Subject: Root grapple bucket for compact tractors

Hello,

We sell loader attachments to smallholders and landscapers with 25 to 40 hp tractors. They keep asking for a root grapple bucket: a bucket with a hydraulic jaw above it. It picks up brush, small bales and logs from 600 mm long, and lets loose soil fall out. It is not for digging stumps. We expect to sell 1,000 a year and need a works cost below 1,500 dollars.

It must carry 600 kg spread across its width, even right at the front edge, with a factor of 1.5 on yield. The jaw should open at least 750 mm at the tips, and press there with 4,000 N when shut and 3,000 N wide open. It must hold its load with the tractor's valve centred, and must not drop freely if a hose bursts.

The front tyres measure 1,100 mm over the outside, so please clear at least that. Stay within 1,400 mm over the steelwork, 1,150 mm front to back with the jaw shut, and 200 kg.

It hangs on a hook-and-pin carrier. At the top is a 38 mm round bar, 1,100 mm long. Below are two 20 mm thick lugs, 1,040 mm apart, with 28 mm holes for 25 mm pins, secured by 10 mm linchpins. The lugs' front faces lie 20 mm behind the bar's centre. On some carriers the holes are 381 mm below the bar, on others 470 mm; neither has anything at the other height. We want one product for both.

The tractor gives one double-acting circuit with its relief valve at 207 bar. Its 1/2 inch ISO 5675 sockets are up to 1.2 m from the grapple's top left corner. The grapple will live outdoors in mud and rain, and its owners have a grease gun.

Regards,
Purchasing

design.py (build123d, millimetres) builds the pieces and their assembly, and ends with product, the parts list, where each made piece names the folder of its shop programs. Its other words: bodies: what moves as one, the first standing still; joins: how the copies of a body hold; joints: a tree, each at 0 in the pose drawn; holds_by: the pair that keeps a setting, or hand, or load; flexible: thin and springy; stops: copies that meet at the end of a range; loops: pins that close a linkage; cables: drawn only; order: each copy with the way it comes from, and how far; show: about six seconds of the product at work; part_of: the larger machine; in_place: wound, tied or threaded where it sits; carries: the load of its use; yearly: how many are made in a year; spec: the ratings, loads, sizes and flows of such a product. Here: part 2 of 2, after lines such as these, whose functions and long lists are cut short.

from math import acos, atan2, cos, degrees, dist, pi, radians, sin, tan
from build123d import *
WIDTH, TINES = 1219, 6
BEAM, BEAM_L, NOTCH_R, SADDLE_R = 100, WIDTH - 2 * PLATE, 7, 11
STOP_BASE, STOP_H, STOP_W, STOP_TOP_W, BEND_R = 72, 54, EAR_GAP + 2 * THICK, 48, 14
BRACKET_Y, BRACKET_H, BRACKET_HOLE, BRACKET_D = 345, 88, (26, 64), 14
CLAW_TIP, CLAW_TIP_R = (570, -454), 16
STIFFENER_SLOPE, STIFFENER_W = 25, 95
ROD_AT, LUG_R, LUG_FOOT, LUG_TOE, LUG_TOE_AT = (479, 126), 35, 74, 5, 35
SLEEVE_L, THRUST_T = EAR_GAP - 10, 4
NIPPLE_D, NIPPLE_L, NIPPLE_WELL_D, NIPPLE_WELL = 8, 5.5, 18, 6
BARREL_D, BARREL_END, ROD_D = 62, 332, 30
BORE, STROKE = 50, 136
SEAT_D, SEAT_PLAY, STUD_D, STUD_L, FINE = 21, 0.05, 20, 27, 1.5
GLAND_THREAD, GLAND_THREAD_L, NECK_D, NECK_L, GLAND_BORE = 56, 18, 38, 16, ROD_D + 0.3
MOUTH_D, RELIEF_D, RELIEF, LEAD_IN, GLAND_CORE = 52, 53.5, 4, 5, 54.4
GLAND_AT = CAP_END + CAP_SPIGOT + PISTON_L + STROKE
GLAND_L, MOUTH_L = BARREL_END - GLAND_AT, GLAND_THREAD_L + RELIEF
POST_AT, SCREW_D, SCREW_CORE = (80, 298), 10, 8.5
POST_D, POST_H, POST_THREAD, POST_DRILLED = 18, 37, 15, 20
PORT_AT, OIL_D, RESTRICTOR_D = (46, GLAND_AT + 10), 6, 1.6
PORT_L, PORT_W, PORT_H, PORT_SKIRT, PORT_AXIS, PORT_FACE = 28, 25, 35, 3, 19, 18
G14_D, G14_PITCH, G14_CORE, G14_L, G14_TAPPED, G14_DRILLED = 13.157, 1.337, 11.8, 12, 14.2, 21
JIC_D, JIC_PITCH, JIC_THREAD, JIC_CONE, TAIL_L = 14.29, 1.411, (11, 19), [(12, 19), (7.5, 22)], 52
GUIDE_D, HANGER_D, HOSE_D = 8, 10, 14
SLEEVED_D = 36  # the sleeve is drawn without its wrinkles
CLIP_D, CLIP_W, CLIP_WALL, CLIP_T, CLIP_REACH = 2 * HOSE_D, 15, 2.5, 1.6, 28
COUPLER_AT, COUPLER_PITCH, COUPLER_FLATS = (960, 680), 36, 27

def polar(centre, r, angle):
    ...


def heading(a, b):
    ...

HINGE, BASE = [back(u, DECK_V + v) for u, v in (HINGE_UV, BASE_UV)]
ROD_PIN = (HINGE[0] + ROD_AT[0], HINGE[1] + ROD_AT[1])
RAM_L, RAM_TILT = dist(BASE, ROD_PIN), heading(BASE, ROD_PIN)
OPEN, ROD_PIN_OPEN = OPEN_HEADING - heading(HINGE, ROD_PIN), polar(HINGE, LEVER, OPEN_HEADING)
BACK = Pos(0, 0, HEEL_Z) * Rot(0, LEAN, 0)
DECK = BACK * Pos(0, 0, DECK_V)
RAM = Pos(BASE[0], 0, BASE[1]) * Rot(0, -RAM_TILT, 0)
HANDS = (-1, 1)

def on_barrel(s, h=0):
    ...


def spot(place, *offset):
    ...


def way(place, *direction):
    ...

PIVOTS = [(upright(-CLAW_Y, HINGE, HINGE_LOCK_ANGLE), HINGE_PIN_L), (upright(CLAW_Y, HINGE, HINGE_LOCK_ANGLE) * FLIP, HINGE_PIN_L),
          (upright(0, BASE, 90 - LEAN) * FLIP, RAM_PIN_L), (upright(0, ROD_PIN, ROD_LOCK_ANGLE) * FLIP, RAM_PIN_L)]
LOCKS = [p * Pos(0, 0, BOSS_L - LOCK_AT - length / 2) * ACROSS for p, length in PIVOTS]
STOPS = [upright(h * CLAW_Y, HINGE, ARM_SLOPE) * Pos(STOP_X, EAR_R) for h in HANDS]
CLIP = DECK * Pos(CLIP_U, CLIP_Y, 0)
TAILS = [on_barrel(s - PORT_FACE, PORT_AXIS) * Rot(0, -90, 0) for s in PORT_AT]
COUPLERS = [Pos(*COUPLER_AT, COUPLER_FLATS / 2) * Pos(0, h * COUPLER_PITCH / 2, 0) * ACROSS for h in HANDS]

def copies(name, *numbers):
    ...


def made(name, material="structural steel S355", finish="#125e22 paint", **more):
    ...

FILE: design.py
def thread(male, d, pitch, start, end):
    return {"male": male, "d": d, "pitch": pitch, "from": start, "to": end}


def seal(name, material="TPU"):
    return {"bought": name, "material": material, "finish": "black rubber"}


def welds(*pairs):
    """MIG seams from each copy on the left to each on the right: fillets, but bevels filled flush at the barrel's cap and the rod's eye."""
    return [[a, b, "weld"] for left, right in pairs for a in left for b in right]


def put(names, direction, travel):
    return {"put": names, "from": direction, "travel": travel}

def each_side(name, near, far, travel):
    return [put(copies(name, *near), [0, -1, 0], travel), put(copies(name, *far), [0, 1, 0], travel)]


def pin_up(i, pin):
    return [put([pin], way(PIVOTS[i][0], 0, 0, 1), 160), put([f"Cross bolt-{i + 1}"], way(LOCKS[i], 0, 0, 1), 62),
            put([f"Lock nut-{i + 1}"], way(LOCKS[i], 0, 0, -1), 12), put([f"Grease nipple-{i + 1}"], way(PIVOTS[i][0], 0, 0, 1), 20)]


def xyz(at):
    return [at[0], 0, at[1]]


PRESSURE, RATED_LOAD = 207, 6700  # bar, and N on the tines
TIP_FORCE = 4000
ZINC = "#b9a468 zinc"
UP, DOWN = [0, 0, 1], [0, 0, -1]
FORWARD, BACK_UP, BACKWARD = way(BACK, 1, 0, 0), way(BACK, 0, 0, 1), way(BACK, -1, 0, 0)
OUT, IN, RAM_UP, RAM_DOWN = way(RAM, 1, 0, 0), way(RAM, -1, 0, 0), way(RAM, 0, 0, 1), way(RAM, 0, 0, -1)
STEELWORK = ["Side plate", "Tine", "Lower beam", "Top beam", "Tie", "Cross bar", "Ear", "Stop", "Stop rib", "Cheek", "Tower strip", "Hook",
             "Mount plate", "Mount rib", "Mount pin", "Hose bracket", "Hose guide", "Hanger clamp", "Claw", "Cross tube", "Stiffener",
             "Gusset", "Lug", "Sleeve", "Boss", "Lock boss", "Eye", "Cap", "Port", "Post"]
ALL_TINES = ["Side plate-1", *copies("Tine", 1, 2, 3, 4), "Side plate-2"]
BOSSED = [("Ear-1", "Ear-2"), ("Ear-4", "Ear-3"), ("Cheek-2", "Cheek-1"), ("Lug-2", "Lug-1")]
JIC_ENDS = [[0, 0, z] for z in JIC_THREAD]
CHAMBERS = [spot(RAM, GLAND_AT - STROKE, 0, 0), spot(RAM, PORT_AT[1], 0, (NECK_D + MOUTH_D) / 4)]
# Both hoses run in one sleeve: over the base eye, down through the guide, above the deck's rear edge through the clip, and up
# through the hanger's loop. The last 2.1 m reach the loader's sockets; unplugged, they hang to the ground
# The clip leaves 390 mm of hose free from the base port's hose end. As the cylinder rocks, this slides in the guide and sags to 30 mm
# below the deck, 40 mm clear of the carrier's bar; here it is fixed at each of these points
IN_CLIP = [("frame", spot(CLIP, -CLIP_REACH, h * (CLIP_W / 2 + CLIP_WALL), CLIP_D / 2 + CLIP_WALL), [0, 1, 0]) for h in HANDS]
ROUTE = [("barrel", spot(TAILS[0], 0, 10, TAIL_L / 2), IN), ("frame", spot(DECK, -44, 42, 33), way(BACK, -0.4, 1, -0.85)),
         *IN_CLIP, ("frame", spot(DECK, -28, BRACKET_Y - 10, 20), way(BACK, 0.2, 1, 0.1)),
         ("frame", spot(DECK, 25, BRACKET_Y + 50, 32), way(BACK, 1, 0.4, 0.3)), ("frame", [252, 416, 690], [0.1, 0.2, 1]),
         ("frame", [244, 488, 885], [-0.05, 0.35, 1]), ("frame", [224, 574, 1056], [0.05, 1, 0.2]),
         ("frame", [238, 692, 950], [0.15, 0.45, -1]), ("frame", [250, 740, 720], [-0.15, 0, -1]),
         ("frame", [60, 700, 220], [-0.2, -0.1, -1]), ("frame", [200, COUPLER_AT[1], SLEEVED_D / 2], [1, 0, 0]),
         ("frame", [COUPLER_AT[0] - 90, COUPLER_AT[1], SLEEVED_D / 2], [1, 0, 0])]
SLEEVE_RUNS = [(SLEEVED_D, ROUTE[:3]), (CLIP_D, IN_CLIP), (SLEEVED_D, ROUTE[3:])]
PAST_PORT = [["barrel", spot(on_barrel(s), 0, 21, PORT_AXIS), IN] for s in (POST_AT[0] + POST_D, PORT_AT[0] - PORT_FACE - TAIL_L)]


def hose(n, lead):
    """From the cylinder's port n to its coupler."""
    sleeved = [[body, [x, y + HANDS[n - 1] * HOSE_D / 2, z], heads] for body, (x, y, z), heads in ROUTE[1:]]
    return {"d": HOSE_D, "finish": "black rubber", "through": [["barrel", spot(TAILS[n - 1], 0, 0, TAIL_L), IN], *lead, *sleeved,
                                                              ["frame", spot(COUPLERS[n - 1], 0, 0, 0), [1, 0, 0]]]}


product = {
    "name": "Root grapple bucket, 48 in",
    "yearly": 1000,
    "part_of": "tractor front loader",
    "pieces": {
        **{k: v for name in STEELWORK for k, v in made(name).items()},
        **made("Cover", "mild steel S235"),
        **made("Hanger", "spring steel"),
        **made("Barrel", threads=[thread(False, GLAND_THREAD, FINE, [0, 0, BARREL_END], [0, 0, BARREL_END - GLAND_THREAD_L])]),
        # The gland is run home with thread-locking compound, which has no join of its own
        **made("Gland", "steel C45", threads=[thread(True, GLAND_THREAD, FINE, [0, 0, GLAND_L - GLAND_THREAD_L], [0, 0, GLAND_L - RELIEF])]),
        **made("Rod", "steel C45", "chrome"),
        **made("Piston", "steel C45", "steel"),
        **made("Hinge pin", "steel C45", ZINC),
        **made("Cylinder pin", "steel C45", ZINC),
        **made("Bush", "phosphor bronze", "bronze"),
        "Screw": {"bought": "ISO4017 M10x16", "finish": ZINC},
        "Washer": {"bought": "wedge-lock washer M10, 10.7x16.6x2.5", "material": "steel", "finish": ZINC},
        "Clamp screw": {"bought": "ISO4017 M8x30", "finish": ZINC},
        "Clamp washer": {"bought": "wedge-lock washer M8, 8.7x13.5x2.5", "material": "steel", "finish": ZINC},
        "Hose clip": {"bought": "rubber-lined P-clip DIN 3016-1, 28x15", "material": "steel", "finish": "zinc steel"},
        "Clip screw": {"bought": "ISO4017 M6x8", "finish": ZINC},
        "Warning plate": {"bought": "engraved warning plate 160x60x2, 'Do not rake or push with the claws'", "material": "stainless steel",
                          "finish": "#e8b81a paint"},
        "Plate screw": {"bought": "ISO4017 M6x8", "finish": ZINC},
        "Cross bolt": {"bought": "ISO4017 M6x60", "finish": ZINC},
        "Lock nut": {"bought": "ISO7040 M6", "finish": ZINC},
        "Gland screw": {"bought": "ISO4017 M6x8", "finish": ZINC},
        "Thrust washer": {"bought": "plain washer ISO 7089, 31x56x4", "material": "steel", "finish": "zinc steel"},
        "Piston nut": {"bought": "fine-pitch lock nut ISO 10512 M20x1.5", "material": "steel", "finish": "zinc steel",
                       "threads": [thread(False, STUD_D, FINE, [0, 0, 0], [0, 0, 18])]},
        "Piston O-ring": seal("ORING 21x2", "rubber NBR"),
        "Gland O-ring": seal("ORING 46x3.5", "rubber NBR"),  # 90 Shore A
        "Back-up ring": {"bought": "split PTFE back-up ring 46.4x52x1.4", "material": "PTFE", "finish": "white plastic", "flexible": True},
        "Piston seal": seal("double-acting piston seal 50x39x4.2, 250 bar"),
        "Rod seal": seal("U-cup rod seal 30x38x6.3, 250 bar"),
        "Wiper": seal("rod wiper 30x38x5/8"),
        "Piston band": {"bought": "split PTFE guide band 50x47x9.5", "material": "PTFE", "finish": "brown plastic", "flexible": True},
        "Rod band": {"bought": "split PTFE guide band 30x33x14.8", "material": "PTFE", "finish": "brown plastic", "flexible": True},
        "Grease nipple": {"bought": "grease nipple DIN 71412 A M8x1", "material": "steel", "finish": ZINC,
                          "threads": [thread(True, NIPPLE_D, 1, [0, 0, 0], [0, 0, -NIPPLE_L])]},

        "Restrictor": {"bought": "restrictor adaptor, G1/4 male with captive seal to 9/16-18 JIC male, 1.6 mm orifice, 350 bar",
                       "material": "steel", "finish": "zinc steel",
                       "threads": [thread(True, G14_D, G14_PITCH, [0, 0, 0], [0, 0, -G14_L]), thread(True, JIC_D, JIC_PITCH, *JIC_ENDS)]},
        "Hose end": {"bought": "crimped hose end, 9/16-18 JIC swivel nut, 1/4 in hose, 350 bar", "material": "steel",
                     "finish": "zinc steel", "threads": [thread(False, JIC_D, JIC_PITCH, *JIC_ENDS)]},
        "Coupler": {"bought": "male quick coupler ISO 5675 1/2 in, on its hose end", "material": "steel", "finish": "zinc steel"},
    },
    "bodies": {
        "frame": ["Lower beam-1"],
        "jaw": [*[f"{name}-{n}" for name in ("Claw", "Sleeve", "Gusset", "Lug") for n in (1, 2)], "Cross tube-1", "Stiffener-1",
                "Boss-4", "Lock boss-4", *copies("Bush", 1, 2, 3, 4), "Cylinder pin-2", "Cross bolt-4", "Lock nut-4", "Grease nipple-4"],
        "barrel": ["Eye-1", "Cap-1", "Barrel-1", "Gland-1", "Rod band-1", "Rod seal-1", "Wiper-1", "Gland O-ring-1", "Back-up ring-1",
                   *[f"{name}-{n}" for name in ("Port", "Post", "Restrictor", "Hose end", "Washer", "Screw", "Gland screw") for n in (1, 2)],
                   "Cover-1", "Bush-5", "Bush-6"],
        "rod": ["Eye-2", "Rod-1", "Piston-1", "Piston nut-1", "Piston seal-1", "Piston band-1", "Piston O-ring-1", "Bush-7", "Bush-8"],
    },

    "joins": [
        *welds((["Lower beam-1", "Top beam-1"], ALL_TINES), *[([f"Tie-{i + 1}", f"Cross bar-{i + 1}"], ALL_TINES[i:i + 2]) for i in range(TINES - 1)],
               (["Top beam-1"], [*copies("Ear", 1, 2, 3, 4), *copies("Cheek", 1, 2), *copies("Hook", 1, 2), *copies("Stop rib", 1, 2),
                                 "Tower strip-1", "Hose bracket-1"]),
               (["Tower strip-1", "Hose guide-1"], copies("Cheek", 1, 2)), (["Lower beam-1"], copies("Mount rib", 1, 2, 3, 4)),
               *[([f"Stop-{n}"], [f"Stop rib-{n}", *copies("Ear", 2 * n - 1, 2 * n)]) for n in (1, 2)],
               *[([f"Mount plate-{n}"], copies("Mount rib", 2 * n - 1, 2 * n) + copies("Mount pin", 2 * n - 1, 2 * n)) for n in (1, 2)],
               *[([plate], [f"{name}-{i + 1}"]) for i, pair in enumerate(BOSSED) for plate, name in zip(pair, ("Boss", "Lock boss"))],
               (["Cross tube-1", "Stiffener-1"], copies("Claw", 1, 2) + copies("Lug", 1, 2)),
               (["Cross tube-1"], ["Stiffener-1", *copies("Gusset", 1, 2)]),
               *[([f"Claw-{n}"], [f"Sleeve-{n}", f"Gusset-{n}"]) for n in (1, 2)],
               (["Cap-1"], ["Eye-1", "Barrel-1", "Port-1"]), (["Barrel-1"], ["Port-2", "Post-1", "Post-2"]), (["Rod-1"], ["Eye-2"])),
        *[[f"Bush-{2 * i + k}", hub, "press"] for i, hub in enumerate(["Sleeve-1", "Sleeve-2", "Eye-1", "Eye-2"]) for k in (1, 2)],
    ],
    "joints": [
        {"name": "jaw", "type": "hinge", "on": "frame", "moves": "jaw", "at": xyz(HINGE), "axis": [0, -1, 0], "range": [0, OPEN], "holds_by": "load"},
        {"name": "swing", "type": "hinge", "on": "frame", "moves": "barrel", "at": xyz(BASE), "axis": [0, -1, 0],
         "range": [0, heading(BASE, ROD_PIN_OPEN) - RAM_TILT]},
        {"name": "ram", "type": "slide", "on": "barrel", "moves": "rod", "at": spot(RAM, GLAND_AT, 0, 0), "axis": OUT,
         "range": [-STROKE, 0], "holds_by": "load"},
    ],
    "loops": [{"between": ["rod", "jaw"], "at": xyz(ROD_PIN), "axis": [0, 1, 0]}],
    # The piston ends the travel both ways, so that the stalled cylinder's force stays inside it.
    "stops": [{"joint": "ram", "at": -STROKE, "between": ["Piston-1", "Cap-1"]}, {"joint": "ram", "at": 0, "between": ["Piston-1", "Gland-1"]}],
    "cables": [*[{"d": d, "finish": "#1c1c1c fabric", "through": run} for d, run in SLEEVE_RUNS], hose(1, []), hose(2, PAST_PORT)],
    "order": [
        {"put": ["Lower beam-1"]},
        put(copies("Tine", 1, 2, 3, 4), FORWARD, BEAM + 10),
        put(["Top beam-1"], BACK_UP, 30),
        *each_side("Side plate", [1], [2], 30),
        put(copies("Tie", 1, 2, 3, 4, 5) + copies("Cross bar", 1, 2, 3, 4, 5), UP, 100),
        put(copies("Hook", 1, 2), BACKWARD, 30),
        put(copies("Stop rib", 1, 2) + ["Tower strip-1"], BACK_UP, 30),
        put(copies("Ear", 1, 2, 3, 4) + copies("Cheek", 1, 2) + ["Hose bracket-1"], BACK_UP, BEAM),
        *each_side("Boss", [1], [2, 3], 15), *each_side("Lock boss", [2, 3], [1], 15),
        put(copies("Stop", 1, 2), way(STOPS[0], 1, 0, 0), 2 * STOP_BASE), put(["Hose guide-1"], BACKWARD, 60),
        *[step for n in (1, 2) for step in (
            {"group": f"mount {n}", "steps": [{"put": [f"Mount plate-{n}"]}, put(copies("Mount pin", 2 * n - 1, 2 * n), BACKWARD, 15),
                                              put(copies("Mount rib", 2 * n - 1, 2 * n), FORWARD, 20)]},
            put([f"@mount {n}"], BACKWARD, BEAM))],
        # The vents of lower beam and cross tube are welded shut; the top beam's drains stay open.
        # Each weldment is coated before its bushes, pins and seals go in; the jaw's sleeves are first bored in line.
        {"group": "jaw", "steps": [
            {"put": ["Cross tube-1"]}, put(copies("Lug", 1, 2), xyz(polar((0, 0), 1, 90 + LUG_TOE_AT)), 60),
            put(["Stiffener-1"], xyz(polar((0, 0), 1, 180 - STIFFENER_SLOPE)), 140), *each_side("Claw", [1], [2], 20),
            put(copies("Gusset", 1, 2), DOWN, 60), *each_side("Sleeve", [1], [2], SLEEVE_L),
            put(["Boss-4"], [0, 1, 0], 15), put(["Lock boss-4"], [0, -1, 0], 15), *each_side("Bush", [2, 3], [1, 4], 30)]},
        put(["@jaw"], [1, 0, 0.15], 200), put(copies("Thrust washer", 1, 2), [1, 0, 0], 90),
        *pin_up(0, "Hinge pin-1"), *pin_up(1, "Hinge pin-2"),
        {"group": "cylinder", "steps": [
            {"put": ["Barrel-1"]}, put(["Port-2", "Post-1", "Post-2"], RAM_UP, 10),
            # The bore is honed now, while both ends are open, and the mouth finished and threaded; later seams lie behind the piston's travel.
            put(["Cap-1"], IN, 25), put(["Eye-1"], IN, 15), put(["Port-1"], RAM_UP, 10), *each_side("Bush", [6], [5], 30),
            {"group": "rod", "steps": [
                {"put": ["Rod-1"]}, put(["Eye-2"], OUT, 15), *each_side("Bush", [7], [8], 30),
                {"group": "gland", "steps": [{"put": ["Gland-1"]}, put(["Rod band-1"], IN, 40), {"put": ["Rod seal-1"], "in_place": "opened"},
                                             put(["Wiper-1"], OUT, 12), put(["Back-up ring-1"], IN, 40), put(["Gland O-ring-1"], IN, 40)]},
                put(["@gland"], IN, 160),
                {"group": "piston", "steps": [{"put": ["Piston-1"]}, put(["Piston O-ring-1"], OUT, 15), put(["Piston seal-1"], OUT, 20),
                                              put(["Piston band-1"], IN, 20)]},
                put(["@piston"], IN, 75), put(["Piston nut-1"], IN, 30)]},
            # The finished cylinder is tested for leaks at 1.5 times its rating.
            put(["@rod"], OUT, 160), put(copies("Gland screw", 1, 2), OUT, 12), put(copies("Restrictor", 1, 2), IN, 15)]},
        put(["@cylinder"], UP, 120),
        *pin_up(2, "Cylinder pin-1"), *pin_up(3, "Cylinder pin-2"),
        # Each end comes crimped on its hose; the hoses have no step here
        put(copies("Hose end", 1, 2), IN, 15),
        put(["Cover-1"], RAM_UP, 50), put(copies("Washer", 1, 2), RAM_UP, 10), put(copies("Screw", 1, 2), RAM_UP, 20),
        put(["Hanger-1"], [0, 1, 0], 100), put(["Hanger clamp-1"], [0, 1, 0], 10),
        put(copies("Clamp washer", 1, 2), [0, 1, 0], 10), put(copies("Clamp screw", 1, 2), [0, 1, 0], 35),
        put(["Hose clip-1"], BACK_UP, 40), put(["Clip screw-1"], BACK_UP, 12),
        put(["Warning plate-1"], BACKWARD, 20), put(copies("Plate screw", 1, 2), BACKWARD, 12),
        put(copies("Coupler", 1, 2), UP, 30),
    ],
    "show": [{"move": {"jaw": OPEN}, "seconds": 2.5}, {"move": {"jaw": 12}, "seconds": 2}, {"move": {"jaw": 0}, "seconds": 1.5}],
    "carries": [{"on": ALL_TINES, "newtons": RATED_LOAD}],
    "spec": {
        "grams": 178000,
        "loads": [{"in": "Barrel-1", "bar": PRESSURE}],
        "work": [{"drive": "ram", "by": "fluid", "out": "jaw", "travel": OPEN, "newtons": TIP_FORCE * dist((0, 0), CLAW_TIP),
                  "rated": PRESSURE / 10 * pi * BORE ** 2 / 4}],
        # Each passage ends in its chamber, and the oil comes back the same way
        "flows": [{"of": "hydraulic oil", "bar": PRESSURE, "in": spot(tail, 0, 0, TAIL_L - 8), "out": chamber, "bore": RESTRICTOR_D}
                  for tail, chamber in zip(TAILS, CHAMBERS)],
    },
}
